**Mecanum-wheel coding robot car**

**Who and why**
- School suppliers put it in their coding-course kits. Pupils program a car that also drives sideways and diagonally, follows a line and sees obstacles.
- Pupils bolt the main units together with hand tools.

**Targets**
- 3,000 cars a year.
- At most 250 × 190 × 105 mm, to fit the storage tray, and 0.9 kg unloaded.
- Carries 0.3 kg on top. Pupils lift the loaded car by its load platform.
- 0.35 m/s at nominal battery voltage, reached within half a second in any direction.
- Travel programmed in 5 mm steps.
- 7.4 V, 10 W, running for 0.35 h per charge.
- Programs are picked and started on the car itself.
- One switch stops all the drives and leaves the controller alive.

**Surroundings**
- Classroom tables and hard floors, indoors.
- The case that holds the battery is flame class V-0.

**Must fit**
- Building parts with holes on a 16 mm grid, for M3 screws.
- A standard servo: 40 × 20 mm body, fixing holes 49 × 10 mm apart.
- Sensor units on two M4 screws, 16 mm apart.
- USB-C, microSD, a 9 V charger with a 3.5 × 1.35 mm plug, and a 6 to 12 V bench supply with an XT30 plug.

**Cost and making**
- Works cost up to €80, including the tooling share.
- The maker is a small plastics and sheet-metal shop. Its moulding machines take parts up to 120 mm long.
- Side actions in moulds are dear, and each must earn its place.

---

**What four rollered wheels ask for**

At the limits the car weighs 0.9 kg and carries 0.3 kg, so 1.2 kg or 11.8 N. Reaching 0.35 m/s in half a second takes 1.2 × 0.7 = 0.84 N. I allow 15 % of the weight for roller drag, 1.8 N more. Four wheels share 2.6 N, and at a 30 mm radius that is 0.02 N m each. With rollers at 45° the sideways push asks the same torque as the forward one. On the diagonal only two wheels drive, and each needs 2.6 / 2 × 0.71 × 0.03 = 0.028 N m.

There is no suspension. On an uneven table two diagonal wheels may carry everything, so each wheel, pin and shaft is sized for 6 N. A sprung or rocking axle would share the load better, but it adds pivots and parts that the cost aim doesn't leave room for.

**Four motors in a narrow car**

In-line gear motors with encoders are about 60 mm long. Two on one axle, with two 31 mm wheels and 6 mm gaps, make 194 mm, over the 190 mm limit. Right-angle TT gear motors lie along the side walls instead and take only 26.4 mm of width each, encoder board included. They are a cheap standard unit with metal gears. At 1:90 it has 0.06 N m rated, twice the most needed, and 135 rpm at 7.4 V, or π × 0.06 × 135 / 60 = 0.42 m/s. But on the diagonal two wheels stand still, and the car would make 0.42 / √2 = 0.30 m/s at most. So all four motors have the next common ratio, 1:48, and turn at 253 rpm. That leaves 0.06 × 48 / 90 = 0.032 N m rated, hardly more than the diagonal needs, but with 0.107 N m stalled the car still makes 0.30 × 90 / 48 × (1 − 0.028 / 0.107) = 0.42 m/s there under the starting load. Ahead and sideways it makes 0.42 × 90 / 48 × (1 − 0.02 / 0.107), about 0.65 m/s. The price is more current for the same push, which eats into the run time.

The cans point at the car's middle. Each motor reaches 59 mm from its shaft to the end of the encoder magnet. A 138 mm wheelbase therefore leaves about 20 mm between front and rear magnets. The track is also 138 mm. The magnet turns with the rotor, so one magnet turn is 188.5 / 48 = 3.9 mm of floor. Two Hall sensors a quarter turn apart split that into four counts of just under 1 mm, fine enough for the 5 mm step.

**The frame**

A moulded tub would be about 196 mm long, beyond the 120 mm machines. The chassis is 1.5 mm aluminium, laser-cut and folded, which needs no mould. Its walls hang 31.5 mm deep, carry the motors and stiffen the top. A lip folded back under the nose holds the line sensor, and the front wall holds the ultrasonic head. Both use M4 clinch nuts 16 mm apart.

Behind the electronics, four brass pillars, 40 mm long, carry a folded aluminium deck with the 16 mm hole grid and the servo window. If the car is held sideways by the deck, its weight hangs well ahead of the pillars' middle and twists them too. I allow 6 N on the worst one: 6 N × 40 mm = 240 N mm, about 13 MPa at its threaded end. The deck's rear edge is 19.5 mm behind the rear axle. The full load there tips with 57 N mm, far less than the car's own weight holds down.

**The wheel**

I could hold short rollers on a central rib, but that doubles 36 rollers to 72. Full-length rollers between two lugged nylon plates need fewer parts. The wheel is 60 mm across, with roller axes 24.4 mm from the axle. A roller covers about 41° of the circle and nine stand 40° apart, so one takes over before the last lets go. Eight of this length would leave gaps.

Each roller is a nylon core with a TPE tread moulded over it, turning on a 2 mm steel pin. With 6 N at the middle of a 27.6 mm span the pin sees 41 N mm, or 53 MPa. The pin holes lie at 45° to the mould's draw. Coring them would take nine side actions in each of four carrier moulds, so they are drilled in an indexing jig. The pin's knurl bites into the inner plate, and its far end stops blind in the outer one.

An acetal coupler joins the shaft's two flats to a tapered hexagon in the wheel. One M2.5 screw through the ABS wheel centre draws the whole set onto the shaft. The wheel's mid-plane is 21.5 mm outside the shaft's weakest section, where the thread ends. There 6 N gives about 14 MPa.

**Battery low, screen on top**

Programs start from a 2 inch touch screen with 51 mm square glass. That sets a 54 mm square stack: battery base, motor driver, controller. One 2 × 15 pin bus joins the layers, with no loose wiring between them. Four M2.5 screws from below run into inserts in the controller's posts and clamp the driver board on the way.

At 10 W for 0.35 h I need 3.5 Wh. Two 0.5 Ah lithium cells in series hold 3.7 Wh. They allow 5 A; four stalled motors at 0.7 A plus 1.5 A for the 5 V converter draw 4.3 A. The cells hang under their board in a well through the chassis. Above the sheet they would raise the stack by 10.4 mm, and the screen would stand higher than the deck. As built it is 8.8 mm lower, so a wide load clears it.

The base is V-0 ABS, and so is the driver frame. Their windows are open to the rim, so plain two-part moulds make them. The controller shell has closed openings in three walls and earns three slides. USB power cannot reach the motors, and the power switch cuts only the driver's supply.

**Leads, assembly and repair**

Two motor leads drop through a 26 mm hole in the chassis top. The other two and the line sensor's lead pass a side slot and a clip, which keeps them off the spinning magnets. A second sensor lead loops on to the ultrasonic head.

Clinch nuts, clip and pillars go on first, then the motors, then the stack, because the battery well would hide the front motors' nuts. Couplers and wheels, sensors, plugs and deck follow. To change the battery, five plugs are pulled, four screws release the stack and two more release board and cells as one pack.

**Check against the brief**

- Size: met, 221 × 169 × 92 mm over hoods, wheels and screw heads, against 250 × 190 × 105 mm.
- Mass: estimated at 0.7 kg; to be weighed.
- Load of 0.3 kg and lifting by the deck: met by calculation for pins, shafts and pillars, all under a quarter of yield; the two folded sheets are to be tested.
- Speed and pick-up at 7.4 V: met by calculation in every direction, with 0.42 m/s on the diagonal, the slowest. A nearly flat battery gives less.
- 5 mm steps: met at the motor, in 1 mm counts. Gear play, which the encoders can't see, is to be measured and made up for in the program; roller slip on the floor is to be tested.
- 7.4 V and 10 W for 0.35 h: 0.37 h on paper, a thin margin that a 6 % loss uses up; to be tested. If it falls short, cells and well must grow. A recharge at 0.3 A takes at least 1.7 h, so a second class needs charged cars.
- Programs started on the car: met by the touch screen.
- One switch for all drives: met.
- V-0 battery case: open. The base's ABS must be rated V-0 at its 1.2 mm floor; its two PC light bars have no rating yet, need a V-0 grade and are to be tested.
- Grid, servo, sensor screws and sockets: met.
- Works cost: not costed. Bought motors, a chassis without a mould, drilled pin holes and slide-free base and frame serve it. Quotes, with the tooling for 17 moulded parts, must be set against the €80.
- Moulded length: met, 101 mm at most against 120 mm.
- Hand tools: met; screwdrivers, a 2.5 mm hexagon key and two spanners, 5.5 mm for the motor nuts and 6 mm for the pillars, join the units.

Weak spots remain. The line sensor is 5 mm above the floor and reaches 51 mm ahead of the front axle, so it touches on ramps steeper than about 6°. Without suspension, a hollow floor unloads a wheel and bends a sideways run. The overhung wheel puts about 14 N on a plastic bore 1.4 mm long, which will wear first. A loaded run must show its life before release; if that is short, the gearbox lid needs a metal bush.

design.py (build123d, millimetres) builds the pieces and their assembly, and ends with product, the parts list, where each made piece names the folder of its shop programs. Its other words: bodies: what moves as one, the first standing still; joins: how the copies of a body hold; joints: a tree, each at 0 in the pose drawn; stops: copies that meet at the end of a range; couples: gears, screws, belts and cables; rolls: how it runs on the floor; cables: drawn only; order: each copy with the way it comes from, and how far; show: about six seconds of the product at work; along: threaded on before the wire is fixed; carries: the load of its use; yearly: how many are made in a year; spec: the ratings, loads, sizes and flows of such a product; drives: what moves each axis; tools: tool points with their payload. Part 1 of 3:

FILE: design.py
"""Mecanum-wheel coding robot car. x runs rearward, the car's left side is -y."""
from functools import cache
from math import copysign, cos, radians, sin, tan

from build123d import *


# ---------------------------------------------------------------- layout
WHEELBASE, TRACK, WHEEL_D = 138, 138, 60
AXLE_Z = WHEEL_D / 2
GRID = 16
DRAFT, PIN_DRAFT = 0.7, 0.55  # of moulded walls and of cored holes
CHEEK_DRAFT = 3  # of windows that are open to a rim, where the mould shuts steel on steel
M2_CLEAR, M25_CLEAR, M3_CLEAR, M4_CLEAR = 2.4, 2.9, 3.4, 4.5
M2_INSERT, M25_INSERT = (3, 3), (3.5, 4)  # heat-set: hole and length
CLINCH_HOLE = 5.4  # M4 self-clinching nut
PLAY = 0.2  # between moulded faces
PILOT = 1.7  # for 2.2 thread-forming screws
TAPPING_CLEAR = 2.5

# ---------------------------------------------------------------- chassis
SHEET, BEND_R = 1.5, 1.5
BEND_OUT = BEND_R + SHEET
NOSE_X, TAIL_X, HALF_WIDTH = -103, 93, 47
TOP_Z, SKIRT_Z = 47, 15.5
NOSE_CHAMFER = 6.5
END_HALF = HALF_WIDTH - SHEET - 0.5  # front and rear wall, between the side walls
FOLD_X = (-91, 87)  # the side walls hang on the top between these
RELIEF, RELIEF_Y, LIP_RELIEF_Z = 2, 43, 19.5
LIP_HALF, LIP_END_X, LIP_HOLE_X = 15, -85, -92  # carries the line sensor
SPARE_D = 3.6
SENSOR_SCREWS = (-GRID / 2, GRID / 2)
SONAR_SCREW_Z = 28
FRONT_HOLES = [(y, SONAR_SCREW_Z + dz) for y in (-32, 22, 32) for dz in SENSOR_SCREWS]
WIRE_HOLE_D = 26
WIRE_SLOT_X, WIRE_SLOT_Y, WIRE_SLOT = -5.5, 32, (19, 9)
NOSE_SLOT_X, NOSE_SLOT_Y, NOSE_SLOT = -85, 23, (20, 5)  # passes a sensor plug
CLIP_AT, CLIP_PAD, CLIP_BORE = (-2, 20.2), (12, 1.2), 6.5  # under the top
COUPLER_HOLE, PEG_HOLE = 10.5, 4.5
BED_SLOT_X, BED_SLOT = 50, (52, 4)
GRIPPER_WINDOW = [(0, 37.5, 0.5), (3.3, 40.8, 4), (8.8, 40.8, 4.5), (13.3, 27, 1), (17.3, 25, 3), (17.3, 20.5, 2),
                  (15, 19, 0.5), (15, 23, 1), (12, 23, 1), (12, 19, 0.5), (9.7, 21.5, 1.5), (9.8, 26.5, 5), (7, 35.5, 4),
                  (5.2, 37.3, 0.6), (2.7, 32, 1.5), (5.3, 25, 4), (3.8, 20.3, 2), (1, 19.2, 0.5), (1, 26.2, 0.9)]

# ---------------------------------------------------------------- deck
PILLAR_X, PILLAR_PITCH = 50, 4 * GRID
PILLAR_L, PILLAR_AF, PILLAR_THREAD, PILLAR_DRILLED = 40, 6, 8, 11
PILLARS = [(PILLAR_X + i * PILLAR_PITCH / 2, j * PILLAR_PITCH / 2) for i in (-1, 1) for j in (-1, 1)]
DECK_Z = TOP_Z + PILLAR_L
DECK_FRONT, DECK_FOLD, DECK_REAR, DECK_HALF = 5, 11.5, 88.5, 37
DECK_NOTCH = 5.5
DECK_BEND = 73
DECK_SETBACK = BEND_OUT * tan(radians(DECK_BEND / 2))
DECK_HOLE_X = [12 + GRID * i for i in range(5)]
DECK_SLOT_W = 4
SERVO_AT, SERVO_WINDOW, SERVO_HOLES = (44, -15.7), (41, 20.5), (49, 10)  # standard-size servo
FLANK_L, FLANK_FRONT, FLANK_CUT = 35, 4.5, 14.5
WINDOW_TOP, WINDOW_LEG, WINDOW_WEB = 16, 13.5, 3.5
WINDOW_X, LAST_WINDOW_X = (19.5, 40), 66.5

# ---------------------------------------------------------------- gear motor, TT format
BOX_W, BOX_T, BOX_FRONT, BOX_BACK, BOX_WALL = 22.5, 18.8, 11.3, -26.3, 1.4
MOTOR_Z = BOX_T / 2
SHAFT_D, SHAFT_FLATS, SHAFT_OUT, SHAFT_THREAD = 5.4, 3.7, 9, 7
MOTOR_SCREW_X, MOTOR_SCREW_PITCH = -20.5, 17.5
PEG_X, NUB_X, NECK_END = -11, -32, -37
CAN_D, CAN_FLATS, CAN_END = 20.2, 15.1, -53
ROTOR_D, GEAR_PIN_D, MESH_GAP = 2, 1.5, 0.15
ENCODER_T, ENCODER_REACH = 1.6, 17
MAGNET_D, MAGNET_T = 13, 3
# each idler: its pin, then pitch diameter, foot and top of its wheel and of its pinion
IDLERS = {"Crown gear": ((-19.5, 0), (12, 5.6, 7.3), (6.15, 1.6, 5.6)),
          "Second gear": ((-12.4, 3.75), (9.85, 1.6, 4), (4, 4, 12)),
          "Third gear": ((-9.7, -3.75), (12, 9.6, 12), (4.8, 12, 17.2))}
OUTPUT_GEAR = (16, 13.5, 17.2)
STAGES = (10 / 3, 3, 1.6, 3)  # from the wheel back to the rotor: 1 to 48
WASHER_D, WASHER_T = 6.2, 0.8

# ---------------------------------------------------------------- wheel
ROLLERS, ROLLER_SLANT = 9, 45
ROLLER_D, ROLLER_END_D, ROLLER_L, ROLLER_PLAY = 11.2, 7.8, 27, 0.3
ROLLER_R = (WHEEL_D - ROLLER_D) / 2
TREAD_T, THRUST_T = 1.5, 0.2
TREAD_SEAM = (0.06, 0.4)  # the mould's seam round the middle: its height, and its run-out each way
PIN_D, PIN_HOLE, ROLLER_BORE = 2, 2.1, 2.2
PIN_IN, PIN_OUT, KNURL_D, KNURL_L = 17.5, 16, 2.2, 3  # the pin's ends from the roller's middle
ROLLER_GAP = 0.6  # between tread and carrier
LUG_FACE = ROLLER_L / 2 + ROLLER_PLAY
LUG_R, LUG_ALONG, LUG_SUNK = 3.5, 14.8, 1
LUG_Z = LUG_ALONG * sin(radians(ROLLER_SLANT))
ROOT_R, ROOT_AT, ROOT_ANGLE = 4.6, 19, 41
CARRIER_H, RIM_R, CROWN_R, BEVEL_R, BEVEL_Z = 15.5, 22.6, 20, 18.8, 13.3
BORE_R, DRUM_R, WEB_T = 14.6, 16.3, 2
HUB_SCREWS, HUB_SCREW_R, HUB_PEG_D = 3, 10, 3
CENTRE_D, CENTRE_Z, CENTRE_H, CENTRE_FLOOR, SPOKES = 29, 6, 7.6, 1.5, 5
COUPLER_D, COUPLER_AF, COUPLER_HEX, COUPLER_BARREL = 9, 7, 8, 12.5
HEX_DRAFT, HEX_PLAY, SHAFT_PLAY = 0.6, 0.03, 0.1
RIB_D, RIB_Y, RIB_CRUSH = 1, 1.3, 0.045  # two crush ribs on each flat of the coupler
COUPLER_SEAT = TRACK / 2 - WEB_T - COUPLER_HEX - (HALF_WIDTH - SHEET + SHAFT_OUT)

# ---------------------------------------------------------------- stack; heights above the chassis
STACK_X, STACK, STACK_R, WALL = -45.5, 54, 5.5, 1.5
ROOM = STACK - 2 * WALL
POST_AT, POST_FROM, SPIGOT, SPIGOT_R = 22.3, 19.3, 50.6, 2.8
BASE_TOP, FRAME_TOP, SHELL_H = 9.5, 16.5, 16
SHELL_Z = FRAME_TOP + PLAY  # the stack screws clamp the posts, not the rims
TUB, TUB_R, FLOOR = 51, 3, 1.2
BAND_Z, RECESS_Z, RECESS_L = 1.5, 4, 33
LIGHT_L, LIGHT_H, SHELF_Z = 36, 3.2, 5.2
LIGHT_FLANGE_T = 1.1
BOARD, BOARD_T, TAIL = 50.2, 1, 1.8  # legs through a board are cropped to TAIL
BATTERY_BOARD, BATTERY_Z, BATTERY_REST = 47.8, 2.4, 0.5  # it lies on a ledge
BATTERY_TOP = BATTERY_Z + BOARD_T
BATTERY_SCREWS = [(-21.4, -15.6), (12.3, 19.5)]
CELL, CELL_Y, CELL_GAP = (35, 15, 10), (7.7, -7.7), 0.6  # two 101535 cells side by side
TAB, TAB_Y = (4, 3, 0.2), (3, -3)  # plus and minus
PAD, PAD_R, PAD_T = (30, 26), 2, 1  # foam tape by which the cells hang under their board
WELL_Z = BATTERY_Z - PAD_T - CELL[2] - CELL_GAP  # they hang in a well that reaches through the chassis
WELL_OUT, WELL_FILLET = CELL_GAP + FLOOR + 0.1, FLOOR / 2  # its outside, from the cells; its inside corners
DRIVER_Z = BASE_TOP + 0.8
DRIVER_TOP = DRIVER_Z + BOARD_T
SPIGOT_H = SHELL_Z - DRIVER_TOP  # the controller's posts reach down to the driver board
BUS_Y, BUS_PINS, BUS_PITCH, BUS_PIN = -18.6, 15, 2.54, 0.64  # 2 x 15 stack bus
HEADER_H, HEADER_PIN, STACKER_H, STACKER_PIN, BUS_SOCKET_H = 1.5, 5.5, 5, 14, 8.5
SOCKET_L, SOCKET_H, SOCKET_PITCH, PLUG_IN, PLUG_OUT = 7.6, 4.8, 2, 5, 2  # JST PH, through-hole
SOCKET_FOOT, SOCKET_DRILL = Pos(-6.25, 0, 0), 0.75  # the row of legs, from the mouth
UPRIGHT_L, UPRIGHT_H = 6, 4.5  # JST PH, top entry
UPRIGHT_FOOT = Plane((-UPRIGHT_L, 0, 2.95), x_dir=(0, 0, -1), z_dir=(1, 0, 0)).location
MOTOR_PORTS = [(26.6, -8, 0), (26.6, 8, 0), (8, 26.6, 90), (-8, 26.6, 90)]  # x, y and way of the mouth
BASE_PORT_X, BASE_PORT_Y = 26.9, (-11.5, 11.5)  # ports B and C, flush with the wall
JACK, JACK_X, JACK_TONGUE = (9.3, 8, 5.3), 25.8, 25.5  # DC jack 3.5 x 1.35, on a tongue of the board
JACK_PEGS = [(-1.5, 0, 1), (-6.5, 0, 1)]  # legs and pegs: x and y from the mouth, and their hole
XT30, XT30_Y, XT30_PITCH, XT30_LUGS = (9, 10.2, 5.2), -9.8, 5, (2, 13.3, 2)  # XT30PW-M
XT30_PINS = [(-13.1, side * XT30_PITCH / 2, 1.9) for side in (-1, 1)]
XT30_ANCHORS = [(-3.1, side * 5.5, 1) for side in (-1, 1)]
SWITCH, SWITCH_X, SWITCH_Y, SWITCH_TRAVEL = (3.5, 8.5, 3.7), -25.1, (11, 2.2), 2
SWITCH_WINDOW, SWITCH_BEVEL = 5, 0.6
GLASS, GLASS_R, GLASS_T, LEDGE_T, LCD = 51, 4, 1, 1.2, (35, 46, 2.3)
POST_CORE_Z = 5
MAIN_Z = 10.2  # controller board above the shell's rim
FLEX_SOCKET, FLEX_AT = (4.4, 11.4, 2), (-11.5, -7.5)  # FPC, 12 ways at 0.5; its mouth under the board
FLEX_W, FLEX_SLOT, FLEX_SLOT_X = 6.5, (1.4, 9), -16.5  # the screen's flex comes down through the board
MAIN_SCREWS = [(22, -13.5), (22, 13.5), (-22, -5)]
CARD_Y, CARD_Z, RESET_Y, KEY_Z, POWER_X, USB_X, PORT_A_X = 6, 9.35, -15.3, 9.3, 14.8, 1.5, -12.5
KEY, KEY_H = (7, 5.8), 1.9
KEY_FLANGE, KEY_GAP, KEY_TRAVEL = (6, 8.2, 1), 0.25, 0.7  # it meets its switch after KEY_GAP
KEYS = {"reset key": (180, -RESET_Y), "power key": (90, -POWER_X)}  # wall, and place along it
KEY_SEAT = ROOM / 2 - (KEY_Z + KEY_FLANGE[1] / 2) * tan(radians(DRAFT))
KEY_STOP = KEY_SEAT - KEY_FLANGE[2] - KEY_TRAVEL  # the board's edge, a backstop behind the switch
CARD_SOCKET, CARD_X = (11.4, 12, 1.42), -18.6  # microSD, 1.1 behind the wall
CARD_SLOT = (11.6, 1.2)  # too low for a card to tilt past the socket
GRILLE_X, GRILLE_Z, GRILLE_PITCH, GRILLE_D = 5, 8.5, 3, 1.1
PRY_X, PRY = -14.5, (7, 1)
USB, MOUTH_Y = (7.34, 8.9, 3.2), 26.45  # USB-C receptacle; its mouth and port A's stand in the wall, so that plugs seat
USB_LEGS = [(x, side * y, hole) for x, y, hole in ((-2.6, 4.32, 0.6), (-6.77, 4.32, 0.6), (-6.27, 2.89, 0.65)) for side in (-1, 1)]
MAIN_SHIFT, MAIN_LEFT = 1.15, -24.1  # the board slides so far to the right as it goes in; its left edge
SPEAKER, SPEAKER_BAY, CRADLE_H = (15, 2.5, 8), -22.3, 1.2  # on the wall behind the grille; the board is cut back to it
BUZZER_AT, BUZZER = (-6.5, 4.5), (10, 2.7)
SPEAKER_LEADS, BUZZER_LEADS, LEAD_HOLE = [(-6, -22.8), (-8, -22.8)], [(-7.5, 12.5), (-5.5, 12.5)], 0.8

# ---------------------------------------------------------------- sensors
SENSOR_BOARD_T, COVER_WALL, COVER_PEG_D, SEAM = 1.6, 1.3, 2, 0.3
BOSS_D, CUP_D, CUP_H, HEAD_RECESS = 5.6, 7, 3, 1.6  # round the covers' M2 screws
SONAR_HALF, SONAR_TOP, SONAR_BAR, SONAR_NECK, SONAR_FOOT, SONAR_BOTTOM = 33, 40.5, 16.5, 17.5, 13, -7.5
SONAR_BACK_H, SONAR_FRONT_H = 3, 3.5
EYE_X, EYE_Y, EYE_D, EYE_H, EYE_LEGS = 20, 28.5, 16, 12, 10
HOOD_D, HOOD_H, HOOD_MOUTH = 21, 14, 14.5
SONAR_PEGS = [(-29, 36.5), (29, 36.5)]
SONAR_COVER_SCREW, SONAR_PORT_Y = (0, 34.5), 25
LINE_FRONT, LINE_BACK, LINE_HALF, LINE_R = -120, -99, 50.5, 5
LINE_TAIL_X, LINE_TAIL_HALF = -73, 17
LINE_Z, LINE_BOTTOM_H, LINE_TOP_H, LINE_BOARD_Z = 5, 5, 3, 4
LINE_EYES = [(-113.5, GRID * (i - 2.5)) for i in range(6)]
LINE_WINDOW, LINE_PAIR, BAFFLE_T = 6, 3.2, 1.2  # emitter and receiver of an eye, and the rib between them
LINE_SUNK, LINE_CUP_D = (8.2, 2.4), 10.8  # the M4 heads lie inside the cover
LINE_PEGS = [(-105.5, y) for y in (-44, -16, 16, 44)]
LINE_COVER_SCREWS = [(-106, -32), (-106, 32)]
LINE_PORT_X, LINE_PORT_Y = -75, (5.5, -5.5)

UP = (Align.CENTER, Align.CENTER, Align.MIN)
DOWN = (Align.CENTER, Align.CENTER, Align.MAX)
QUADRANTS = [(1, 1), (-1, 1), (-1, -1), (1, -1)]


def outline(corners):
    """A face through corners (x, y) or (x, y, radius)."""
    if sum(a[0] * b[1] - a[1] * b[0] for a, b in zip(corners, corners[1:] + corners[:1])) < 0:
        corners = corners[::-1]
    with BuildSketch() as sketch:
        with BuildLine():
            FilletPolyline([c[:2] for c in corners], radius=[c[2] if len(c) > 2 else 0 for c in corners], close=True)
        make_face()
    return sketch.sketch.face()


def both_sides(corners, axis):
    """Corners of one half, followed by their mirror images in coordinate 0 or 1."""
    return corners + [(*(-v if i == axis else v for i, v in enumerate(c[:2])), *c[2:]) for c in corners[::-1] if c[axis]]


def rounded(width, height, radius, at=(0, 0)):
    return outline([(at[0] + i * width / 2, at[1] + j * height / 2, radius) for i, j in QUADRANTS])


def disc(diameter, at=(0, 0)):
    return Face(Wire.make_circle(diameter / 2)).moved(Pos(*at))


def drafted(face, z0, z1, angle=DRAFT, plane=Plane.XY):
    """A prism that has the face's size at z0 and narrows toward z1; with a negative angle it widens."""
    with BuildPart() as prism:
        extrude(face, z1 - z0, dir=(0, 0, 1))
        if angle:
            draft(prism.faces().filter_by(Plane.XY, reverse=True), Plane.XY, angle if z1 > z0 else -angle)
    return plane.offset(z0) * prism.part


def cored(face, z0, z1):
    """The room of a core pin that has the face's size at its tip, z0, and draws out toward z1."""
    return drafted(face, z0, z1, -PIN_DRAFT)


def band(points, width):
    """Bent sheet, seen edge on: points run along its outer face, and the sheet lies to their left."""
    with BuildSketch() as section:
        with BuildLine():
            FilletPolyline(points, radius=BEND_OUT)
            offset(amount=SHEET, side=Side.LEFT)
        make_face()
    with BuildPart() as strip:
        extrude(section.sketch, width / 2, both=True)
    return strip.part


# ================================================================ chassis and deck
def well(grow):
    """The cells' outline in the stack, grown all round."""
    return rounded(CELL[0] + 2 * grow, CELL_Y[0] - CELL_Y[1] + CELL[1] + 2 * grow, grow + 0.4)


def well_lugs(grow):
    """The bosses of the battery board's screws, which run into the well's wall."""
    with BuildSketch() as lugs:
        for x, y in BATTERY_SCREWS:
            SlotCenterPoint((0.7 * x, 0.7 * y), (x, y), BOSS_D + 2 * grow)
    return lugs.sketch.faces()


def chassis_top_holes():
    with BuildSketch() as holes:
        Circle(WIRE_HOLE_D / 2)
        with Locations((WIRE_SLOT_X, -WIRE_SLOT_Y), (WIRE_SLOT_X, WIRE_SLOT_Y)):
            SlotOverall(*WIRE_SLOT)
        with Locations((NOSE_SLOT_X, -NOSE_SLOT_Y), (NOSE_SLOT_X, NOSE_SLOT_Y)):
            SlotOverall(*NOSE_SLOT, rotation=90)
        with Locations((NOSE_SLOT_X, 0)), GridLocations(0, GRID / 2, 1, 3):
            Circle(SPARE_D / 2)
        with Locations((BED_SLOT_X, 0)), GridLocations(0, GRID, 1, 3):
            SlotOverall(*BED_SLOT)
        with Locations(*PILLARS):
            Circle(M4_CLEAR / 2)
        with Locations((STACK_X, 0)):  # under the stack
            add([well(WELL_OUT + WELL_FILLET), *well_lugs(0.4)])
            with GridLocations(2 * POST_AT, 2 * POST_AT, 2, 2):
                Circle(M25_CLEAR / 2)
    return holes.sketch


def side_wall():
    """The flat of a side wall below its bend, in x and z."""
    top = TOP_Z - BEND_OUT
    with BuildSketch() as wall:
        add(outline([(NOSE_X, SKIRT_Z, 1), (TAIL_X, SKIRT_Z, 1), (TAIL_X, top - 0.8, 1), (FOLD_X[1], top - 0.8, 0.7),
                     (FOLD_X[1], top), (FOLD_X[0], top), (FOLD_X[0], top - 0.8, 0.7), (NOSE_X + 4.5, top - 0.8, 2),
                     (NOSE_X, top - 5.3, 2)]))
        add(outline(both_sides(GRIPPER_WINDOW, 0)), mode=Mode.SUBTRACT)
        for end in (-1, 1):
            axle = end * WHEELBASE / 2
            with Locations((axle, AXLE_Z)):
                Circle(COUPLER_HOLE / 2, mode=Mode.SUBTRACT)
            with Locations((axle + end * PEG_X, AXLE_Z)):
                Circle(PEG_HOLE / 2, mode=Mode.SUBTRACT)  # TT gearbox's peg
            with Locations((axle + end * NUB_X, AXLE_Z)):
                SlotOverall(7, 3.6, rotation=90, mode=Mode.SUBTRACT)
            with Locations((axle + end * MOTOR_SCREW_X, AXLE_Z)), GridLocations(0, MOTOR_SCREW_PITCH, 1, 2):
                Circle(M3_CLEAR / 2, mode=Mode.SUBTRACT)
    return wall.sketch


def make_chassis():
    edge = HALF_WIDTH - BEND_OUT
    fold_l, fold_mid = FOLD_X[1] - FOLD_X[0], sum(FOLD_X) / 2
    with BuildPart() as chassis:
        # top, nose and rear wall
        add(Plane.XZ * band([(TAIL_X, SKIRT_Z), (TAIL_X, TOP_Z), (NOSE_X + NOSE_CHAMFER, TOP_Z),
                             (NOSE_X, TOP_Z - NOSE_CHAMFER), (NOSE_X, SKIRT_Z)], 2 * END_HALF))
        with BuildSketch(Plane.XY.offset(TOP_Z)):  # reliefs where the side bends end
            for side in (-1, 1):
                with Locations((FOLD_X[0] - RELIEF / 2, side * END_HALF), (FOLD_X[1] + RELIEF / 2, side * END_HALF)):
                    Rectangle(RELIEF, 2 * (END_HALF - RELIEF_Y))
                with Locations((fold_mid, side * END_HALF)):
                    Rectangle(fold_l, 2 * (END_HALF - edge))
        extrude(amount=-SHEET, mode=Mode.SUBTRACT)
        add(Plane.YZ.offset(fold_mid) * band([(HALF_WIDTH, TOP_Z - BEND_OUT - 0.1), (HALF_WIDTH, TOP_Z), (edge - 0.1, TOP_Z)], fold_l))
        add(Plane.YZ.offset(fold_mid) * band([(0.1 - edge, TOP_Z), (-HALF_WIDTH, TOP_Z), (-HALF_WIDTH, TOP_Z - BEND_OUT - 0.1)], fold_l))
        for y in (HALF_WIDTH, SHEET - HALF_WIDTH):
            extrude(Plane.XZ.offset(-y) * side_wall(), SHEET, dir=(0, -1, 0))
        with Locations((NOSE_X, 0, LIP_RELIEF_Z)):
            Box(4 * SHEET, 2 * (LIP_HALF + SHEET), 2 * BEND_OUT, align=DOWN, mode=Mode.SUBTRACT)
        add(Plane.XZ * band([(NOSE_X, LIP_RELIEF_Z), (NOSE_X, SKIRT_Z), (LIP_END_X, SKIRT_Z)], 2 * LIP_HALF))
        extrude(Plane.XY.offset(TOP_Z) * chassis_top_holes(), SHEET, dir=(0, 0, -1), mode=Mode.SUBTRACT)
        with BuildSketch(Plane.YZ.offset(NOSE_X)):
            with Locations(*FRONT_HOLES):
                Circle(SPARE_D / 2)
            with Locations(*[(y, SONAR_SCREW_Z) for y in SENSOR_SCREWS]):
                Circle(CLINCH_HOLE / 2)
        extrude(amount=SHEET, mode=Mode.SUBTRACT)
        with Locations(*[(LIP_HOLE_X, y, SKIRT_Z) for y in SENSOR_SCREWS]):
            Cylinder(CLINCH_HOLE / 2, SHEET, align=UP, mode=Mode.SUBTRACT)
    return chassis.part


def deck_top():
    edge = DECK_HALF - DECK_SETBACK
    with BuildSketch() as top:
        add(outline(both_sides([(DECK_FRONT, 31, 1.5), (DECK_FOLD, 33, 1), (DECK_FOLD, edge), (DECK_REAR, edge),
                                (DECK_REAR, GRID + DECK_NOTCH, 2), (DECK_REAR - DECK_NOTCH, GRID, 2)], 1)))
        holes = [(x, y) for x in DECK_HOLE_X for y in (GRID / 2, 1.5 * GRID)]
        holes += [(x, -y) for x in DECK_HOLE_X[::4] for y in (GRID / 2, 1.5 * GRID)]
        with Locations(*holes):
            Circle(M3_CLEAR / 2, mode=Mode.SUBTRACT)
        with Locations(*[(x + GRID / 2, GRID) for x in DECK_HOLE_X[:-1]]):
            SlotCenterToCenter(GRID, DECK_SLOT_W, rotation=90, mode=Mode.SUBTRACT)
        with Locations((DECK_HOLE_X[2], 0)), GridLocations(2.5 * GRID, 0, 2, 1):
            SlotCenterToCenter(1.5 * GRID, DECK_SLOT_W, mode=Mode.SUBTRACT)
        x, y = SERVO_WINDOW[0] / 2, SERVO_WINDOW[1] / 2
        end = [(x, -y, 0.8), (x, -3, 2), (x + 3, -1.5, 2), (x + 6, -1.5, 1.4)]  # with a notch for the servo's lead
        with Locations(SERVO_AT):
            add(outline(both_sides(both_sides(end, 1), 0)), mode=Mode.SUBTRACT)
            with GridLocations(*SERVO_HOLES, 2, 2):
                Circle(M3_CLEAR / 2, mode=Mode.SUBTRACT)
    return top.sketch


def deck_flank():
    """The flat of a skirt below its bend: x, and the way down from the deck's edge."""
    low = WINDOW_TOP + WINDOW_LEG + 1
    with BuildSketch() as flank:
        add(outline([(DECK_FOLD, DECK_SETBACK), (DECK_REAR, DECK_SETBACK), (DECK_REAR, FLANK_L - FLANK_CUT, 2),
                     (DECK_REAR - FLANK_CUT - 1.5, FLANK_L, 2), (FLANK_FRONT, FLANK_L, 2), (FLANK_FRONT, WINDOW_TOP, 2), (DECK_FOLD, 9.5, 2)]))
        for x in (*WINDOW_X, LAST_WINDOW_X):
            add(outline([(x, WINDOW_TOP, 0.5), (x + WINDOW_LEG, WINDOW_TOP, 0.4), (x, WINDOW_TOP + WINDOW_LEG, 0.4)]), mode=Mode.SUBTRACT)
        for x in WINDOW_X:
            far = x + WINDOW_WEB + WINDOW_LEG
            add(outline([(far, low, 0.5), (far - WINDOW_LEG, low, 0.4), (far, low - WINDOW_LEG, 0.4)]), mode=Mode.SUBTRACT)
    return flank.sketch


def make_deck():
    down = Vector(0, cos(radians(DECK_BEND)), -sin(radians(DECK_BEND)))
    corner = Vector(0, DECK_HALF, SHEET)
    start = corner + down * (DECK_SETBACK + 0.1)
    with BuildPart() as skirt:
        add(Plane.YZ.offset((DECK_FOLD + DECK_REAR) / 2) * band(
            [(start.Y, start.Z), (DECK_HALF, SHEET), (DECK_HALF - DECK_SETBACK - 0.1, SHEET)], DECK_REAR - DECK_FOLD))
        inward = Vector(1, 0, 0).cross(down)
        extrude(Plane(corner, x_dir=(1, 0, 0), z_dir=inward) * deck_flank(), SHEET, dir=-inward)
    with BuildPart() as deck:
        extrude(deck_top(), SHEET, dir=(0, 0, 1))
        add([skirt.part, skirt.part.mirror(Plane.XZ)])
        with Locations(*PILLARS):
            Cylinder(M4_CLEAR / 2, 4 * SHEET, mode=Mode.SUBTRACT)
    return deck.part


def make_pillar():
    with BuildPart() as pillar:
        with BuildSketch():
            RegularPolygon(PILLAR_AF / 2, 6, major_radius=False)
        extrude(amount=PILLAR_L)
        with BuildSketch(Plane.XZ) as bore:  # M4 in both ends
            Polygon((0, 0), (2, 0), (2, PILLAR_THREAD), (1.65, PILLAR_THREAD), (1.65, PILLAR_DRILLED), (0, PILLAR_DRILLED + 1), align=None)
            mirror(about=Plane.XZ.offset(-PILLAR_L / 2))
        revolve(axis=Axis.Z, mode=Mode.SUBTRACT)
    return pillar.part


# ================================================================ gear motor: shaft along +z, can toward -x
def can_section(grow=0):
    with BuildSketch() as section:
        with Locations((0, MOTOR_Z)):
            Circle(CAN_D / 2 + grow)
            Rectangle(2 * CAN_D, CAN_FLATS + 2 * grow, mode=Mode.INTERSECT)
    return section.sketch


@cache
def gearbox():
    screws = [(MOTOR_SCREW_X, side * MOTOR_SCREW_PITCH / 2) for side in (-1, 1)]
    with BuildPart() as box:
        extrude(outline(both_sides([(BOX_BACK, BOX_W / 2, 1), (BOX_FRONT, BOX_W / 2, 5)], 1)), BOX_T)
        extrude(Plane.YZ.offset(BOX_BACK) * can_section(1), NECK_END - BOX_BACK, dir=(1, 0, 0))
        extrude(Plane.YZ.offset(BOX_BACK) * can_section(), NECK_END - BOX_BACK, dir=(1, 0, 0), mode=Mode.SUBTRACT)
        with BuildSketch(Plane.XY.offset(BOX_WALL)):  # gear room
            half = BOX_W / 2 - 1.2
            add(outline(both_sides([(BOX_BACK + 0.6, half), (BOX_FRONT - BOX_WALL, half, 3.6)], 1)))
            with Locations(*screws):
                Circle(2.4, mode=Mode.SUBTRACT)
        extrude(amount=BOX_T - 2 * BOX_WALL, mode=Mode.SUBTRACT)
        with Locations((BOX_FRONT + 2.5, 0, MOTOR_Z + 1.5)):  # front lug
            Box(6, 5.4, 3)
            Cylinder(1.4, 3, mode=Mode.SUBTRACT)
        with Locations((PEG_X, 0, BOX_T)):
            Cylinder(2, 2, align=UP)
        with BuildSketch(Plane.XY.offset(BOX_T - 1)):
            with Locations((NUB_X, 0)):
                SlotOverall(5, 2.4, rotation=90)
        extrude(amount=SHEET + 0.8)
        with Locations(*screws):
            Cylinder(1.55, 3 * BOX_T, mode=Mode.SUBTRACT)
        Cylinder(SHAFT_D / 2 + 0.04, 3 * BOX_T, mode=Mode.SUBTRACT)
        with Locations(*[(*pin, MOTOR_Z) for pin, _, _ in IDLERS.values()]):
            Cylinder(GEAR_PIN_D / 2, BOX_T - 0.8, mode=Mode.SUBTRACT)
        with Locations((BOX_BACK, 0, MOTOR_Z)):
            Cylinder(3, 2, rotation=(0, 90, 0), mode=Mode.SUBTRACT)
    return box.part


def make_gearbox_half(keep):
    with BuildPart() as half:
        add(gearbox())
        split(bisect_by=Plane.XY.offset(MOTOR_Z), keep=keep)
    return half.part


def make_gear_pin():
    with BuildPart() as pin:
        with Locations((0, 0, MOTOR_Z)):
            Cylinder(GEAR_PIN_D / 2, BOX_T - 0.8)
    return pin.part


def make_idler(name):
    with BuildPart() as gear:
        for diameter, foot, top in (*IDLERS[name][1:], (2.8, BOX_WALL + 0.1, BOX_T - BOX_WALL - 0.1)):
            with Locations((0, 0, foot)):
                Cylinder(diameter / 2 - MESH_GAP, top - foot, align=UP)
        Cylinder(GEAR_PIN_D / 2 + 0.03, 3 * BOX_T, mode=Mode.SUBTRACT)
    return gear.part


def two_flats(play=0):
    with BuildSketch() as section:
        Circle((SHAFT_D + play) / 2)
        Rectangle(SHAFT_FLATS + play, 2 * SHAFT_D, mode=Mode.INTERSECT)
    return section.sketch


def make_output_shaft():
    diameter, foot, top = OUTPUT_GEAR
    with BuildPart() as shaft:
        Cylinder(SHAFT_D / 2, BOX_T + 1, align=UP)
        extrude(two_flats(), BOX_T + SHAFT_OUT)
        chamfer(shaft.faces().sort_by(Axis.Z)[-1].edges(), 0.3)
        with Locations((0, 0, foot)):
            Cylinder(diameter / 2 - MESH_GAP, top - foot, align=UP)
        with Locations((0, 0, BOX_WALL + 0.1)):
            Cylinder(SHAFT_D / 2 + 1, 1, align=UP)
        with Locations((0, 0, BOX_T + SHAFT_OUT)):
            Cylinder(1.25, SHAFT_THREAD, align=DOWN, mode=Mode.SUBTRACT)
    return shaft.part


def make_motor_can():
    with BuildPart() as can:
        extrude(Plane.YZ.offset(BOX_BACK) * can_section(), CAN_END - BOX_BACK, dir=(1, 0, 0))
        with Locations((BOX_BACK, 0, MOTOR_Z)):
            Cylinder(ROTOR_D / 2 + 0.03, 80, rotation=(0, 90, 0), mode=Mode.SUBTRACT)
    return can.part


def make_rotor():
    """Rotor shaft with the pinion in front and the encoder's magnet disc behind."""
    magnet = CAN_END - ENCODER_T - 1.6
    with BuildPart() as rotor:
        for diameter, start, end in ((ROTOR_D, magnet, BOX_BACK + 1), (4 - 2 * MESH_GAP, BOX_BACK + 0.1, BOX_BACK + 3.5),
                                     (MAGNET_D, magnet - MAGNET_T, magnet), (3.4, CAN_END - 1, CAN_END - 0.1)):
            with Locations(((start + end) / 2, 0, MOTOR_Z)):
                Cylinder(diameter / 2, end - start, rotation=(0, 90, 0))
    return rotor.part


def make_encoder():
    with BuildPart() as encoder:
        with BuildSketch(Plane.YZ.offset(CAN_END)):
            add(outline(both_sides([(10.5, MOTOR_Z - ENCODER_REACH, 2), (10.5, BOX_T - 0.5, 5)], 0)))
            with Locations((0, MOTOR_Z)):
                Circle(2.2, mode=Mode.SUBTRACT)
        extrude(amount=-ENCODER_T)
        with Locations(*[(CAN_END - ENCODER_T - 0.6, side * 4, MOTOR_Z + 4) for side in (-1, 1)]):
            Box(1.2, 3, 3)  # Hall sensors, a quarter turn apart
    return encoder.part


# ================================================================ wheel: axle along z, outboard is +z
def roller_place(index, hand):
    """A roller's middle, with z along its pin; hand 1 is a left-hand wheel."""
    return Rot(0, 0, 360 / ROLLERS * index) * Pos(ROLLER_R, 0, 0) * Rot(-hand * ROLLER_SLANT, 0, 0)


def barrel(inset, length):
    with BuildSketch(Plane.XZ) as profile:
        with BuildLine():
            end = ROLLER_END_D / 2 - inset
            ThreePointArc((end, -length / 2), (ROLLER_D / 2 - inset, 0), (end, length / 2))
            Polyline((end, length / 2), (0, length / 2), (0, -length / 2), (end, -length / 2))
        make_face()
    return profile.sketch


def make_roller_core():
    with BuildPart() as core:
        revolve(barrel(TREAD_T, ROLLER_L), Axis.Z)
        add([cored(disc(ROLLER_BORE), 0, end * ROLLER_L / 2) for end in (-1, 1)], mode=Mode.SUBTRACT)
    return core.part


def make_roller_tread():
    with BuildPart() as tread:
        rise, width = TREAD_SEAM
        revolve(barrel(rise, ROLLER_L - 2 * THRUST_T), Axis.Z)
        fillet(tread.edges().filter_by(GeomType.CIRCLE).filter_by(Plane.XY), 0.4)
        revolve(Plane.XZ * outline(both_sides([(0, width), (ROLLER_D / 2 - 2 * rise, width), (ROLLER_D / 2, 0)], 1)), Axis.Z)
        revolve(barrel(TREAD_T, ROLLER_L), Axis.Z, mode=Mode.SUBTRACT)
    return tread.part


def pin_profile():
    """Radius and height; the straight knurl at the foot bites into the inner lug."""
    length, shank, knurl = PIN_IN + PIN_OUT, PIN_D / 2, KNURL_D / 2
    return [(0, 0), (knurl - 0.2, 0), (knurl, 0.2), (knurl, KNURL_L), (shank, KNURL_L + 0.3), (shank, length - 0.2), (shank - 0.2, length), (0, length)]


def make_roller_pin():
    with BuildPart() as pin:
        revolve(Plane.XZ * outline(pin_profile()), Axis.Z)
    return pin.part


def lug():
    """The horn that carries one end of a roller pin, and runs out into the side plate."""
    tip = Vector(ROLLER_R - LUG_SUNK, LUG_Z, LUG_Z)
    root = Vector(ROOT_AT, 0, LUG_Z).rotate(Axis.Z, ROOT_ANGLE)
    length = (root - tip).length
    lean = (ROOT_R - LUG_R) / length
    rise = (1 - lean ** 2) ** 0.5
    plane = Plane(tip, x_dir=root - tip, z_dir=(0, 0, 1))
    with BuildPart() as horn:
        with BuildSketch(plane):
            with BuildLine():
                nose, heel = (-LUG_R * lean, LUG_R * rise), (length - ROOT_R * lean, ROOT_R * rise)
                RadiusArc((-LUG_R, 0), nose, LUG_R)
                Line(nose, heel)
                RadiusArc(heel, (length + ROOT_R, 0), ROOT_R)
                Line((length + ROOT_R, 0), (-LUG_R, 0))
            make_face()
        revolve(axis=Axis(tip, root - tip))
    return horn.part


@cache
def roller_seat():
    """Room for a roller's end: it leaves the lug's face square to the pin."""
    with BuildPart() as seat:
        add(drafted(outline([(19.6, 9.3), (22, 4.6), (30, 4.6), (30, 16), (19.6, 16)]), 4, CARRIER_H + 1, 3))
        split(bisect_by=Plane(roller_place(0, 1)).offset(LUG_FACE), keep=Keep.BOTTOM)
    return seat.part


@cache
def roller_room():
    """What a roller needs to turn freely under the next lug."""
    with BuildPart() as room:
        revolve(barrel(-ROLLER_GAP, 2 * LUG_FACE), Axis.Z)
    return roller_place(0, 1) * room.part


@cache
def plate_hollow():
    """The room under the side plate, round the drum."""
    with BuildPart() as hollow:
        revolve(Plane.XZ * outline([(DRUM_R, -3), (25, -3), (25, 6.4), (21.2, LUG_Z - 0.6), (19.6, 12.9, 1.5), (DRUM_R + 0.25, 12.9, 1.2)]), Axis.Z)
    return hollow.part


@cache
def side_plate():
    with BuildPart() as plate:
        with BuildSketch(Plane.XZ):
            with BuildLine():
                Polyline((CROWN_R, CARRIER_H), (0, CARRIER_H), (0, 0), (DRUM_R + 1, 0), (DRUM_R + 1, LUG_Z), (RIM_R, LUG_Z))
                RadiusArc((RIM_R, LUG_Z), (CROWN_R, CARRIER_H), -8)
            make_face()
        revolve(axis=Axis.Z)
        with PolarLocations(0, ROLLERS):
            add(lug())
        add(plate_hollow(), mode=Mode.SUBTRACT)
        with PolarLocations(0, ROLLERS):
            add(roller_seat(), mode=Mode.SUBTRACT)
            add(roller_room(), mode=Mode.SUBTRACT)
        revolve(Plane.XZ * outline([(0, WEB_T), (BORE_R, WEB_T, 0.8), (BORE_R + 0.2, BEVEL_Z), (BEVEL_R, CARRIER_H),
                                    (BEVEL_R, CARRIER_H + 1), (0, CARRIER_H + 1)]), Axis.Z, mode=Mode.SUBTRACT)
    return plate.part


def hexagon(across_flats):
    with BuildSketch() as section:
        RegularPolygon(across_flats / 2, 6, major_radius=False)
    return section.sketch.face()


@cache
def carrier_blank(inner):
    """A left-hand carrier as moulded, before its pin holes are drilled."""
    with BuildPart() as blank:
        add(side_plate())
        if inner:
            add(drafted(disc(COUPLER_AF + 4.5), WEB_T, WEB_T + COUPLER_HEX - 0.3))
            add(drafted(hexagon(COUPLER_AF), WEB_T, CARRIER_H, -HEX_DRAFT), mode=Mode.SUBTRACT)
            Cylinder(M25_CLEAR / 2, 3 * WEB_T, mode=Mode.SUBTRACT)
            with PolarLocations(HUB_SCREW_R, HUB_SCREWS):
                Cylinder(TAPPING_CLEAR / 2, 3 * WEB_T, mode=Mode.SUBTRACT)
            with PolarLocations(HUB_SCREW_R, HUB_SCREWS, 180 / HUB_SCREWS):
                Cylinder((HUB_PEG_D + PLAY) / 2, 3 * WEB_T, mode=Mode.SUBTRACT)
        else:
            add(drafted(disc(6.4), WEB_T, CENTRE_Z))
            add(cored(disc(M25_CLEAR), 0, CENTRE_Z), mode=Mode.SUBTRACT)
            with PolarLocations(HUB_SCREW_R, HUB_SCREWS):
                add(drafted(disc(4.8), WEB_T, CENTRE_Z))
                add(cored(disc(PILOT), 0, CENTRE_Z), mode=Mode.SUBTRACT)
            with PolarLocations(HUB_SCREW_R, HUB_SCREWS, 180 / HUB_SCREWS):
                add(drafted(disc(HUB_PEG_D), 0, 0.2 - WEB_T, 3))
    return blank.part


def pin_hole_depth(inner):
    """The pin goes in through the inner lug, and ends blind in the outer one."""
    return 2 * LUG_R if inner else PIN_OUT + 0.1 - LUG_FACE


@cache
def make_carrier(inner, hand):
    with BuildPart() as carrier:
        if hand < 0:
            mirror(make_carrier(inner, 1), Plane.XZ)
        else:
            add(carrier_blank(inner))
            end, r = LUG_FACE + pin_hole_depth(inner), PIN_HOLE / 2
            hole = Solid.revolve(Plane.XZ * outline([(0, LUG_FACE - 1), (r, LUG_FACE - 1), (r, end), (0, end + 0.6 * r)]), 360, Axis.Z)
            add([roller_place(i, 1) * hole for i in range(ROLLERS)], mode=Mode.SUBTRACT)
    return carrier.part


def make_wheel_centre():
    rim = CENTRE_D / 2 - 1.3
    wide = outline([(4, -1.9, 0.8), (6.4, -3.8, 1), (rim - 0.5, -3.3, 0.8), (rim + 0.1, 0, 10), (rim - 0.5, 3.3, 0.8), (6.4, 3.8, 1), (4, 1.9, 0.8)])
    narrow = outline([(8.6, 0, 0.7), (rim - 0.4, -3.6, 0.7), (rim + 0.1, 0, 8), (rim - 0.4, 3.6, 0.7)])
    with BuildPart() as centre:
        revolve(Plane.XZ * outline([(0, 0), (CENTRE_D / 2, 0), (CENTRE_D / 2 - 0.1, CENTRE_H, 0.4), (rim, CENTRE_H), (3.8, CENTRE_H - 1.6),
                                    (3.7, CENTRE_H - 0.9), (0, CENTRE_H - 0.9)]), Axis.Z)
        with PolarLocations(0, SPOKES):
            add(drafted(wide, CENTRE_H, 0, 4.5), mode=Mode.SUBTRACT)
        with PolarLocations(0, SPOKES, 180 / SPOKES):
            add(drafted(narrow, CENTRE_H, 0, 4.5), mode=Mode.SUBTRACT)
        with PolarLocations(4.8, SPOKES):  # mock wheel nuts
            add(drafted(disc(2.2), 0, CENTRE_H - 2.4, 2))
        add(drafted(disc(5.6), CENTRE_FLOOR, CENTRE_H, -1), mode=Mode.SUBTRACT)
        Cylinder(M25_CLEAR / 2, 3 * CENTRE_FLOOR, mode=Mode.SUBTRACT)
    return centre.part


def make_coupler():
    """Its hexagon is sized at the tip, as the carrier's is at its floor, so the two tapers lie together."""
    with BuildSketch() as socket:  # TT motor shaft
        add(two_flats(SHAFT_PLAY))
        with GridLocations(SHAFT_FLATS - 2 * RIB_CRUSH + RIB_D, 2 * RIB_Y, 2, 2):
            Circle(RIB_D / 2, mode=Mode.SUBTRACT)
    with BuildPart() as coupler:
        add(drafted(disc(COUPLER_D), 0, -COUPLER_BARREL))
        add(drafted(hexagon(COUPLER_AF - HEX_PLAY), COUPLER_HEX, 0, -HEX_DRAFT))
        chamfer(coupler.faces().sort_by(Axis.Z)[-1].edges(), 0.4)
        add(cored(socket.sketch.face(), -COUPLER_SEAT, -COUPLER_BARREL), mode=Mode.SUBTRACT)
        with Locations((0, 0, -COUPLER_BARREL)):
            Cone(SHAFT_D / 2 + 0.4, SHAFT_FLATS / 2, 1.2, align=UP, mode=Mode.SUBTRACT)
        add([cored(disc(M25_CLEAR), 0, end) for end in (-COUPLER_SEAT, COUPLER_HEX)], mode=Mode.SUBTRACT)
    return coupler.part


# ================================================================ stack
POSTS = [(i * POST_AT, j * POST_AT) for i, j in QUADRANTS]


def cross(size, post=POST_FROM, radius=POST_AT - POST_FROM):
    """A square less its four corner posts."""
    quarter = [(size / 2, post), (post, post, radius), (post, size / 2)]
    return outline(both_sides(both_sides(quarter, 0), 1))


def spigots(z0, z1):
    """The ends of the corner posts, which locate the driver frame and clamp its board."""
    with BuildPart() as ends:
        add(drafted(rounded(SPIGOT, SPIGOT, SPIGOT_R), z0, z1))
        add(drafted(cross(STACK), z0, z1, -DRAFT), mode=Mode.SUBTRACT)
    return ends.part


def side_plane(way, distance=STACK / 2):
    """A stack wall seen from outside, with z outward and y up; way is its direction in degrees."""
    out = Vector(1, 0, 0).rotate(Axis.Z, way)
    return Plane(out * distance, x_dir=Vector(0, 0, 1).cross(out), z_dir=out)


def notch(way, at, width, bottom, top, depth=WALL + 0.5, bevel=0):
    """A window that is open toward top, cut through a stack wall from 1 outside it; a bevel narrows it inward."""
    flare = abs(top - bottom) * tan(radians(CHEEK_DRAFT)) / cos(radians(bevel))
    corners = [(at - width / 2, bottom), (at + width / 2, bottom), (at + width / 2 + flare, top), (at - width / 2 - flare, top)]
    return drafted(outline(corners), 1, -depth, bevel, side_plane(way))


def socket_width(pins):
    return SOCKET_PITCH * pins + 1.9


def base_room():
    with BuildPart() as room:
        add(drafted(cross(BATTERY_BOARD + 0.7, POST_FROM - 0.1), SHELF_Z, BATTERY_Z))
        add(drafted(cross(BATTERY_BOARD - 2 * BATTERY_REST, POST_FROM - 0.05), BATTERY_Z, FLOOR))
        add([drafted(disc(BOSS_D, at), BATTERY_Z, FLOOR, -DRAFT) for at in BATTERY_SCREWS], mode=Mode.SUBTRACT)
        add(drafted(cross(ROOM), BASE_TOP, SHELF_Z))
        add(drafted(well(CELL_GAP), WELL_Z, BATTERY_Z, -DRAFT))
        fillet(room.faces().sort_by(Axis.Z)[0].edges(), WELL_FILLET)
        add([drafted(disc(M2_INSERT[0], at), BATTERY_Z, BATTERY_Z - M2_INSERT[1] - 0.6, PIN_DRAFT) for at in BATTERY_SCREWS])
    return room.part


def base_notches():
    """Seats of the two light bars; three vents in front, one for the charge lamp; ports B and C and the jack behind."""
    through = (STACK - BATTERY_BOARD) / 2 + 0.2
    return [*(notch(way, 0, LIGHT_L, BASE_TOP - LIGHT_H, BASE_TOP) for way in (90, 270)),
            *(notch(180, at, 1.1, bottom, BASE_TOP) for at, bottom in ((-6, 8), (-0.8, 7), (1.3, 7))),
            *(notch(0, y, socket_width(4) + 2 * PLAY, BATTERY_TOP - 0.1, BASE_TOP, through) for y in BASE_PORT_Y),
            notch(0, 0, JACK[1] + 4 * PLAY, BATTERY_Z, BASE_TOP, through)]


def make_base():
    with BuildPart() as base:
        add(drafted(rounded(STACK, STACK, STACK_R), BASE_TOP, BAND_Z))
        for way in (90, 270):  # finger recesses
            recess = outline([(-RECESS_L / 2, RECESS_Z), (RECESS_L / 2, RECESS_Z), (RECESS_L / 2 + 1.5, BAND_Z - 0.5), (-RECESS_L / 2 - 1.5, BAND_Z - 0.5)])
            add(drafted(recess, 1, -2, 0, side_plane(way)), mode=Mode.SUBTRACT)
        add(drafted(rounded(TUB, TUB, TUB_R), RECESS_Z, 0))
        add(drafted(rounded(2 * WALL, RECESS_L, 0.5, (ROOM / 2 - 0.2, 0)), BAND_Z, 0))  # sill under the ports
        add(drafted(well(WELL_OUT), 0, WELL_Z - FLOOR))
        fillet(base.faces().filter_by(Plane.XY).sort_by(Axis.Z)[1].inner_wires()[0].edges(), WELL_FILLET)
        fillet(base.faces().sort_by(Axis.Z)[0].edges(), WELL_FILLET + FLOOR)
        add([drafted(lug, 0, BATTERY_Z - M2_INSERT[1] - 0.6 - FLOOR) for lug in well_lugs(0)])
        add(spigots(BASE_TOP, DRIVER_Z))
        add(base_room(), mode=Mode.SUBTRACT)
        add(base_notches(), mode=Mode.SUBTRACT)
        with Locations(*POSTS):
            add(cored(disc(M25_CLEAR), 0, DRIVER_Z), mode=Mode.SUBTRACT)
    return base.part


def make_cell_pad():
    """Sticks on both faces: board and cells come out of the base as one pack."""
    with BuildPart() as pad:
        extrude(rounded(*PAD, PAD_R), PAD_T)
    return pad.part


def make_light_bar():
    """Lens along +z, on a flange that lies behind the base's wall."""
    with BuildPart() as bar:
        add(drafted(rounded(LIGHT_L - 2 * PLAY, LIGHT_H - PLAY, 0.2, (0, -(LIGHT_H + PLAY) / 2)), 0, WALL, 0))
        add(drafted(rounded(LIGHT_L + 2, LIGHT_H + 0.6, 0.2, (0, -LIGHT_H / 2 - 0.5)), 0, -LIGHT_FLANGE_T, 0))
    return bar.part

def frame_room():
    """The inside of the driver frame, with the windows of its sockets and switches."""
    windows = [(way, y if way == 0 else -x, socket_width(6)) for x, y, way in MOTOR_PORTS]
    windows += [(180, -XT30_Y, XT30[1]), *((180, -y, SWITCH_WINDOW) for y in SWITCH_Y)]
    bevel = 1 + SWITCH_BEVEL
    with BuildPart() as room:
        add(drafted(rounded(ROOM, ROOM, SPIGOT_R + 0.15), FRAME_TOP, BASE_TOP))
        with PolarLocations(ROOM / 2, 4):  # ledges under the board
            add(drafted(rounded(1.8, 2 * POST_FROM - 3, 0.4), BASE_TOP, DRIVER_Z, 0), mode=Mode.SUBTRACT)
        add([notch(way, at, width + 0.5, DRIVER_TOP - PLAY, FRAME_TOP) for way, at, width in windows])
        add([notch(180, -y, SWITCH_WINDOW + 0.5 + 2 * bevel, DRIVER_TOP - PLAY - bevel, FRAME_TOP + 2 * bevel, 1, 45) for y in SWITCH_Y])
    return room.part


def make_frame():
    with BuildPart() as frame:
        add(drafted(rounded(STACK, STACK, STACK_R), FRAME_TOP, BASE_TOP))
        add(frame_room(), mode=Mode.SUBTRACT)
        add(notch(270, PRY_X, PRY[0], BASE_TOP + 0.6, BASE_TOP, 1), mode=Mode.SUBTRACT)
    return frame.part


def speaker_cradle(ceiling):
    """Ribs on the left wall that take the speaker's upper edge: one at each end, and a stop between them."""
    top, end = GRILLE_Z + SPEAKER[2] / 2, SPEAKER[0] / 2 + PLAY + 0.5
    return [drafted(rounded(1, 2 * CRADLE_H, 0.3, (GRILLE_X + dx, -ROOM / 2)), foot, ceiling, -DRAFT)
            for dx, foot in ((-end, top - CRADLE_H), (0, top + 0.1), (end, top - CRADLE_H))]


def shell_room():
    ceiling = SHELL_H - GLASS_T - LEDGE_T
    with BuildPart() as room:
        add(drafted(cross(ROOM), 0, ceiling))
        for x, y in MAIN_SCREWS:  # bosses, joined to the wall
            boss = rounded(2 * BOSS_D, BOSS_D, BOSS_D / 2 - 0.1, (x + copysign(BOSS_D / 2, x), y))
            add(drafted(boss, MAIN_Z + BOARD_T, ceiling, -DRAFT), mode=Mode.SUBTRACT)
        add(speaker_cradle(ceiling), mode=Mode.SUBTRACT)
        add(drafted(rounded(LCD[0] + 0.8, LCD[1] + 0.8, 1), ceiling, SHELL_H - GLASS_T))
        with Locations(*MAIN_SCREWS):
            add(drafted(disc(M2_INSERT[0]), MAIN_Z + BOARD_T, SHELL_H - GLASS_T, 0))
        with Locations(*POSTS):
            add(drafted(disc(M25_INSERT[0]), -SPIGOT_H, M25_INSERT[1] + 1 - SPIGOT_H, PIN_DRAFT))
            add(drafted(disc(M25_CLEAR), M25_INSERT[1] + 1 - SPIGOT_H, POST_CORE_Z))
        add(notch(270, PRY_X, PRY[0], PRY[1], 0))
    return room.part


def make_key():
    """A cap along +z; its flange lies behind the wall, and presses a side switch on the controller board."""
    with BuildPart() as key:
        with BuildSketch():
            SlotOverall(*KEY)
        extrude(amount=KEY_H)
        fillet(key.faces().sort_by(Axis.Z)[-1].edges(), 0.4)
        extrude(rounded(*KEY_FLANGE[:2], 1), KEY_FLANGE[2], dir=(0, 0, -1))
    return key.part


@cache
def shell_openings(way):
    """What is cut through the controller's front (180), left (270) or right wall (90)."""
    plane = side_plane(way)
    with BuildPart() as openings:
        with BuildSketch(plane.offset(1)):
            for at in (at for wall, at in KEYS.values() if wall == way):
                with Locations((at, KEY_Z)):
                    SlotOverall(KEY[0] + 2 * PLAY, KEY[1] + 2 * PLAY)
            if way == 180:
                add(rounded(*CARD_SLOT, 0.3, (-CARD_Y, CARD_Z)))  # microSD socket
                add([disc(1.1, (7.2, KEY_Z)), rounded(1, 2.6, 0.3, (6, 4.5)), rounded(1, 2.6, 0.3, (8, 4.5))])  # lamp, microphone
            elif way == 270:
                for count, dz in ((9, -2), (8, 0), (9, 2)):
                    with Locations((GRILLE_X, GRILLE_Z + dz)), GridLocations(GRILLE_PITCH, 0, count, 1):
                        Circle(GRILLE_D / 2)
            else:
                add(rounded(USB[1] + 0.5, USB[2] + 0.5, 1.5, (-USB_X, MAIN_Z - USB[2] / 2)))
                add(rounded(socket_width(4) + PLAY, SOCKET_H + PLAY, 0.3, (-PORT_A_X, MAIN_Z - SOCKET_H / 2)))
        extrude(amount=-1 - WALL - 0.4)
        if way == 180:  # dish for a fingernail
            add(drafted(disc(9, (-CARD_Y, CARD_Z - 0.15)), 0.4, -0.7, 65, plane))
    return openings.part


def make_shell():
    with BuildPart() as shell:
        add(drafted(rounded(STACK, STACK, STACK_R), 0, SHELL_H))
        fillet(shell.faces().sort_by(Axis.Z)[-1].edges(), 0.8)
        add(spigots(0, -SPIGOT_H))
        add(drafted(rounded(GLASS + 0.3, GLASS + 0.3, GLASS_R + 0.15), SHELL_H, SHELL_H - GLASS_T), mode=Mode.SUBTRACT)
        add(shell_room(), mode=Mode.SUBTRACT)
        add([shell_openings(way) for way in (90, 180, 270)], mode=Mode.SUBTRACT)
        with Locations(*POSTS):  # cored from under the glass
            add(drafted(disc(3.2), SHELL_H - GLASS_T, POST_CORE_Z + 1.5), mode=Mode.SUBTRACT)
    return shell.part


def make_screen():
    with BuildPart() as screen:
        extrude(rounded(GLASS, GLASS, GLASS_R), GLASS_T)
        Box(*LCD, align=DOWN)
    return screen.part


# ---------------------------------------------------------------- boards, parts side up
BUS = [((i - (BUS_PINS - 1) / 2) * BUS_PITCH, j * BUS_PITCH / 2) for i in range(BUS_PINS) for j in (-1, 1)]


def socket_legs(pins):
    """From pin 1, about the socket's foot."""
    return [(0, (i - (pins - 1) / 2) * SOCKET_PITCH, SOCKET_DRILL) for i in range(pins)]


def bus_holes(flip=1):
    return [(x, flip * (BUS_Y + y), 1) for x, y in BUS]


def drilled(board, places, legs):
    """Holes (x, y, diameter) in a board for the legs of the parts at these places."""
    return [(*spot(board.inverse() * place, x, y, 0)[:2], hole) for place in places for x, y, hole in legs]


def socket_holes(board, ports, pins, foot=SOCKET_FOOT):
    return drilled(board, [port * foot for port in ports], socket_legs(pins))


def battery_board():
    edge, post, tongue = BATTERY_BOARD / 2, POST_FROM - 0.4, JACK[1] / 2
    half = [(JACK_TONGUE, tongue, 0.5), (edge, tongue, 0.5), (edge, post), (post, post, 3), (post, edge),
            (-post, edge), (-post, post, 3), (-edge, post)]
    holes = [*bus_holes(), *socket_holes(BATTERY_PCB, BASE_PORTS, 4), *drilled(BATTERY_PCB, [CHARGE_PORT], JACK_PEGS)]
    return outline(both_sides(half, 1)), [*holes, *((*p, M2_CLEAR) for p in BATTERY_SCREWS)]


def driver_board():
    holes = [*bus_holes(), *socket_holes(DRIVER_PCB, DRIVER_PORTS, 6), *drilled(DRIVER_PCB, [POWER_PORT], XT30_PINS + XT30_ANCHORS)]
    return rounded(BOARD, BOARD, SPIGOT_R), [*holes, *((*p, M25_CLEAR) for p in POSTS)]


def controller_board():
    """It hangs with its parts down, so its y is the stack's -y; it is cut back behind both keys and the speaker."""
    edge, post, key, bay = BOARD / 2, POST_FROM - 0.4, KEY_FLANGE[0] / 2 + 0.5, SPEAKER[0] / 2 + 1
    left, reset, power = MAIN_SHIFT - post, RESET_Y + key + MAIN_SHIFT, POWER_X - key
    corners = [(edge, left), (edge, post), (post, post, 1.5), (post, KEY_STOP), (power, KEY_STOP, 1), (power, edge), (-post, edge),
               (-post, post, 1.5), (-edge, post), (-edge, reset), (-KEY_STOP, reset, 1), (-KEY_STOP, left), (-post, left, 1.5),
               (-post, MAIN_LEFT), (GRILLE_X - bay, MAIN_LEFT), (GRILLE_X - bay, SPEAKER_BAY, 1), (GRILLE_X + bay, SPEAKER_BAY, 1),
               (GRILLE_X + bay, MAIN_LEFT), (post, MAIN_LEFT), (post, left, 1.5)]
    face = outline([(x, -y, *radius) for x, y, *radius in corners]) - rounded(*FLEX_SLOT, 0.6, (FLEX_SLOT_X, -FLEX_AT[1]))
    holes = [*bus_holes(-1), *socket_holes(MAIN_PCB, [PORT_A], 4), *drilled(MAIN_PCB, [USB_PORT], USB_LEGS)]
    return face.face(), [*holes, *((x, -y, LEAD_HOLE) for x, y in SPEAKER_LEADS + BUZZER_LEADS), *((x, -y, M2_CLEAR) for x, y in MAIN_SCREWS)]


def sonar_outline(inset):
    """About the middle of the two screws, seen from the front."""
    return outline(both_sides([(SONAR_FOOT - inset, SONAR_BOTTOM + inset, 5 - inset), (SONAR_NECK - inset, SONAR_BAR + inset, 7 + inset),
                               (SONAR_HALF - inset, SONAR_BAR + inset, 4 - inset), (SONAR_HALF - inset, SONAR_TOP - inset, 4 - inset)], 0))


def sonar_board():
    legs = [(side * EYE_X + leg * EYE_LEGS / 2, EYE_Y, 1.1) for side in (-1, 1) for leg in (-1, 1)]
    legs += socket_holes(SONAR_PCB, [SONAR_PORT], 4, UPRIGHT_FOOT)
    holes = [*((x, 0, M4_CLEAR) for x in SENSOR_SCREWS), *((*p, COVER_PEG_D + 2 * PLAY) for p in SONAR_PEGS)]
    return sonar_outline(0.3), [*legs, *holes, (*SONAR_COVER_SCREW, BOSS_D + 2 * PLAY)]


def line_outline(inset):
    return outline(both_sides([(LINE_FRONT + inset, LINE_HALF - inset, LINE_R - inset), (LINE_BACK - inset, LINE_HALF - inset, LINE_R - inset),
                               (LINE_BACK - inset, LINE_TAIL_HALF - inset, 2 + inset), (LINE_TAIL_X - inset, LINE_TAIL_HALF - inset, 4 - inset)], 1))


def line_board():
    holes = [*((LIP_HOLE_X, y, M4_CLEAR) for y in SENSOR_SCREWS), *((*p, COVER_PEG_D + 2 * PLAY) for p in LINE_PEGS)]
    return line_outline(COVER_WALL + 0.3), [*holes, *((*p, BOSS_D + 2 * PLAY) for p in LINE_COVER_SCREWS), *socket_holes(LINE_PCB, LINE_PORTS, 4)]


def make_board(shape, thickness):
    face, holes = shape
    with BuildPart() as board:
        with BuildSketch():
            add(face)
            for x, y, diameter in holes:
                with Locations((x, y)):
                    Circle(diameter / 2, mode=Mode.SUBTRACT)
        extrude(amount=thickness)
    return board.part


# ---------------------------------------------------------------- sensor covers
def screw_cup(at):
    """Stands in a cover round the sunk head of an M2 screw, and meets the other cover's boss."""
    with BuildPart() as cup:
        add(drafted(disc(CUP_D, at), COVER_WALL, CUP_H))
        add(drafted(disc(M2_CLEAR, at), HEAD_RECESS, CUP_H, 0), mode=Mode.SUBTRACT)
    return cup.part


def head_recess(at):
    return drafted(disc(4.4, at), 0, HEAD_RECESS, 0)


def insert_boss(at, roof, end):
    """Reaches from a cover's roof through the board, with the hole for an M2 insert."""
    with BuildPart() as boss:
        add(drafted(disc(BOSS_D, at), roof, end))
        add(drafted(disc(M2_INSERT[0], at), end, roof, PIN_DRAFT), mode=Mode.SUBTRACT)
    return boss.part


def sonar_posts(z0, z1):
    """Posts round the two screws, from the cover's wall to the board."""
    return [drafted(disc(M4_CLEAR + 3, (x, 0)), z0, z1) for x in SENSOR_SCREWS]
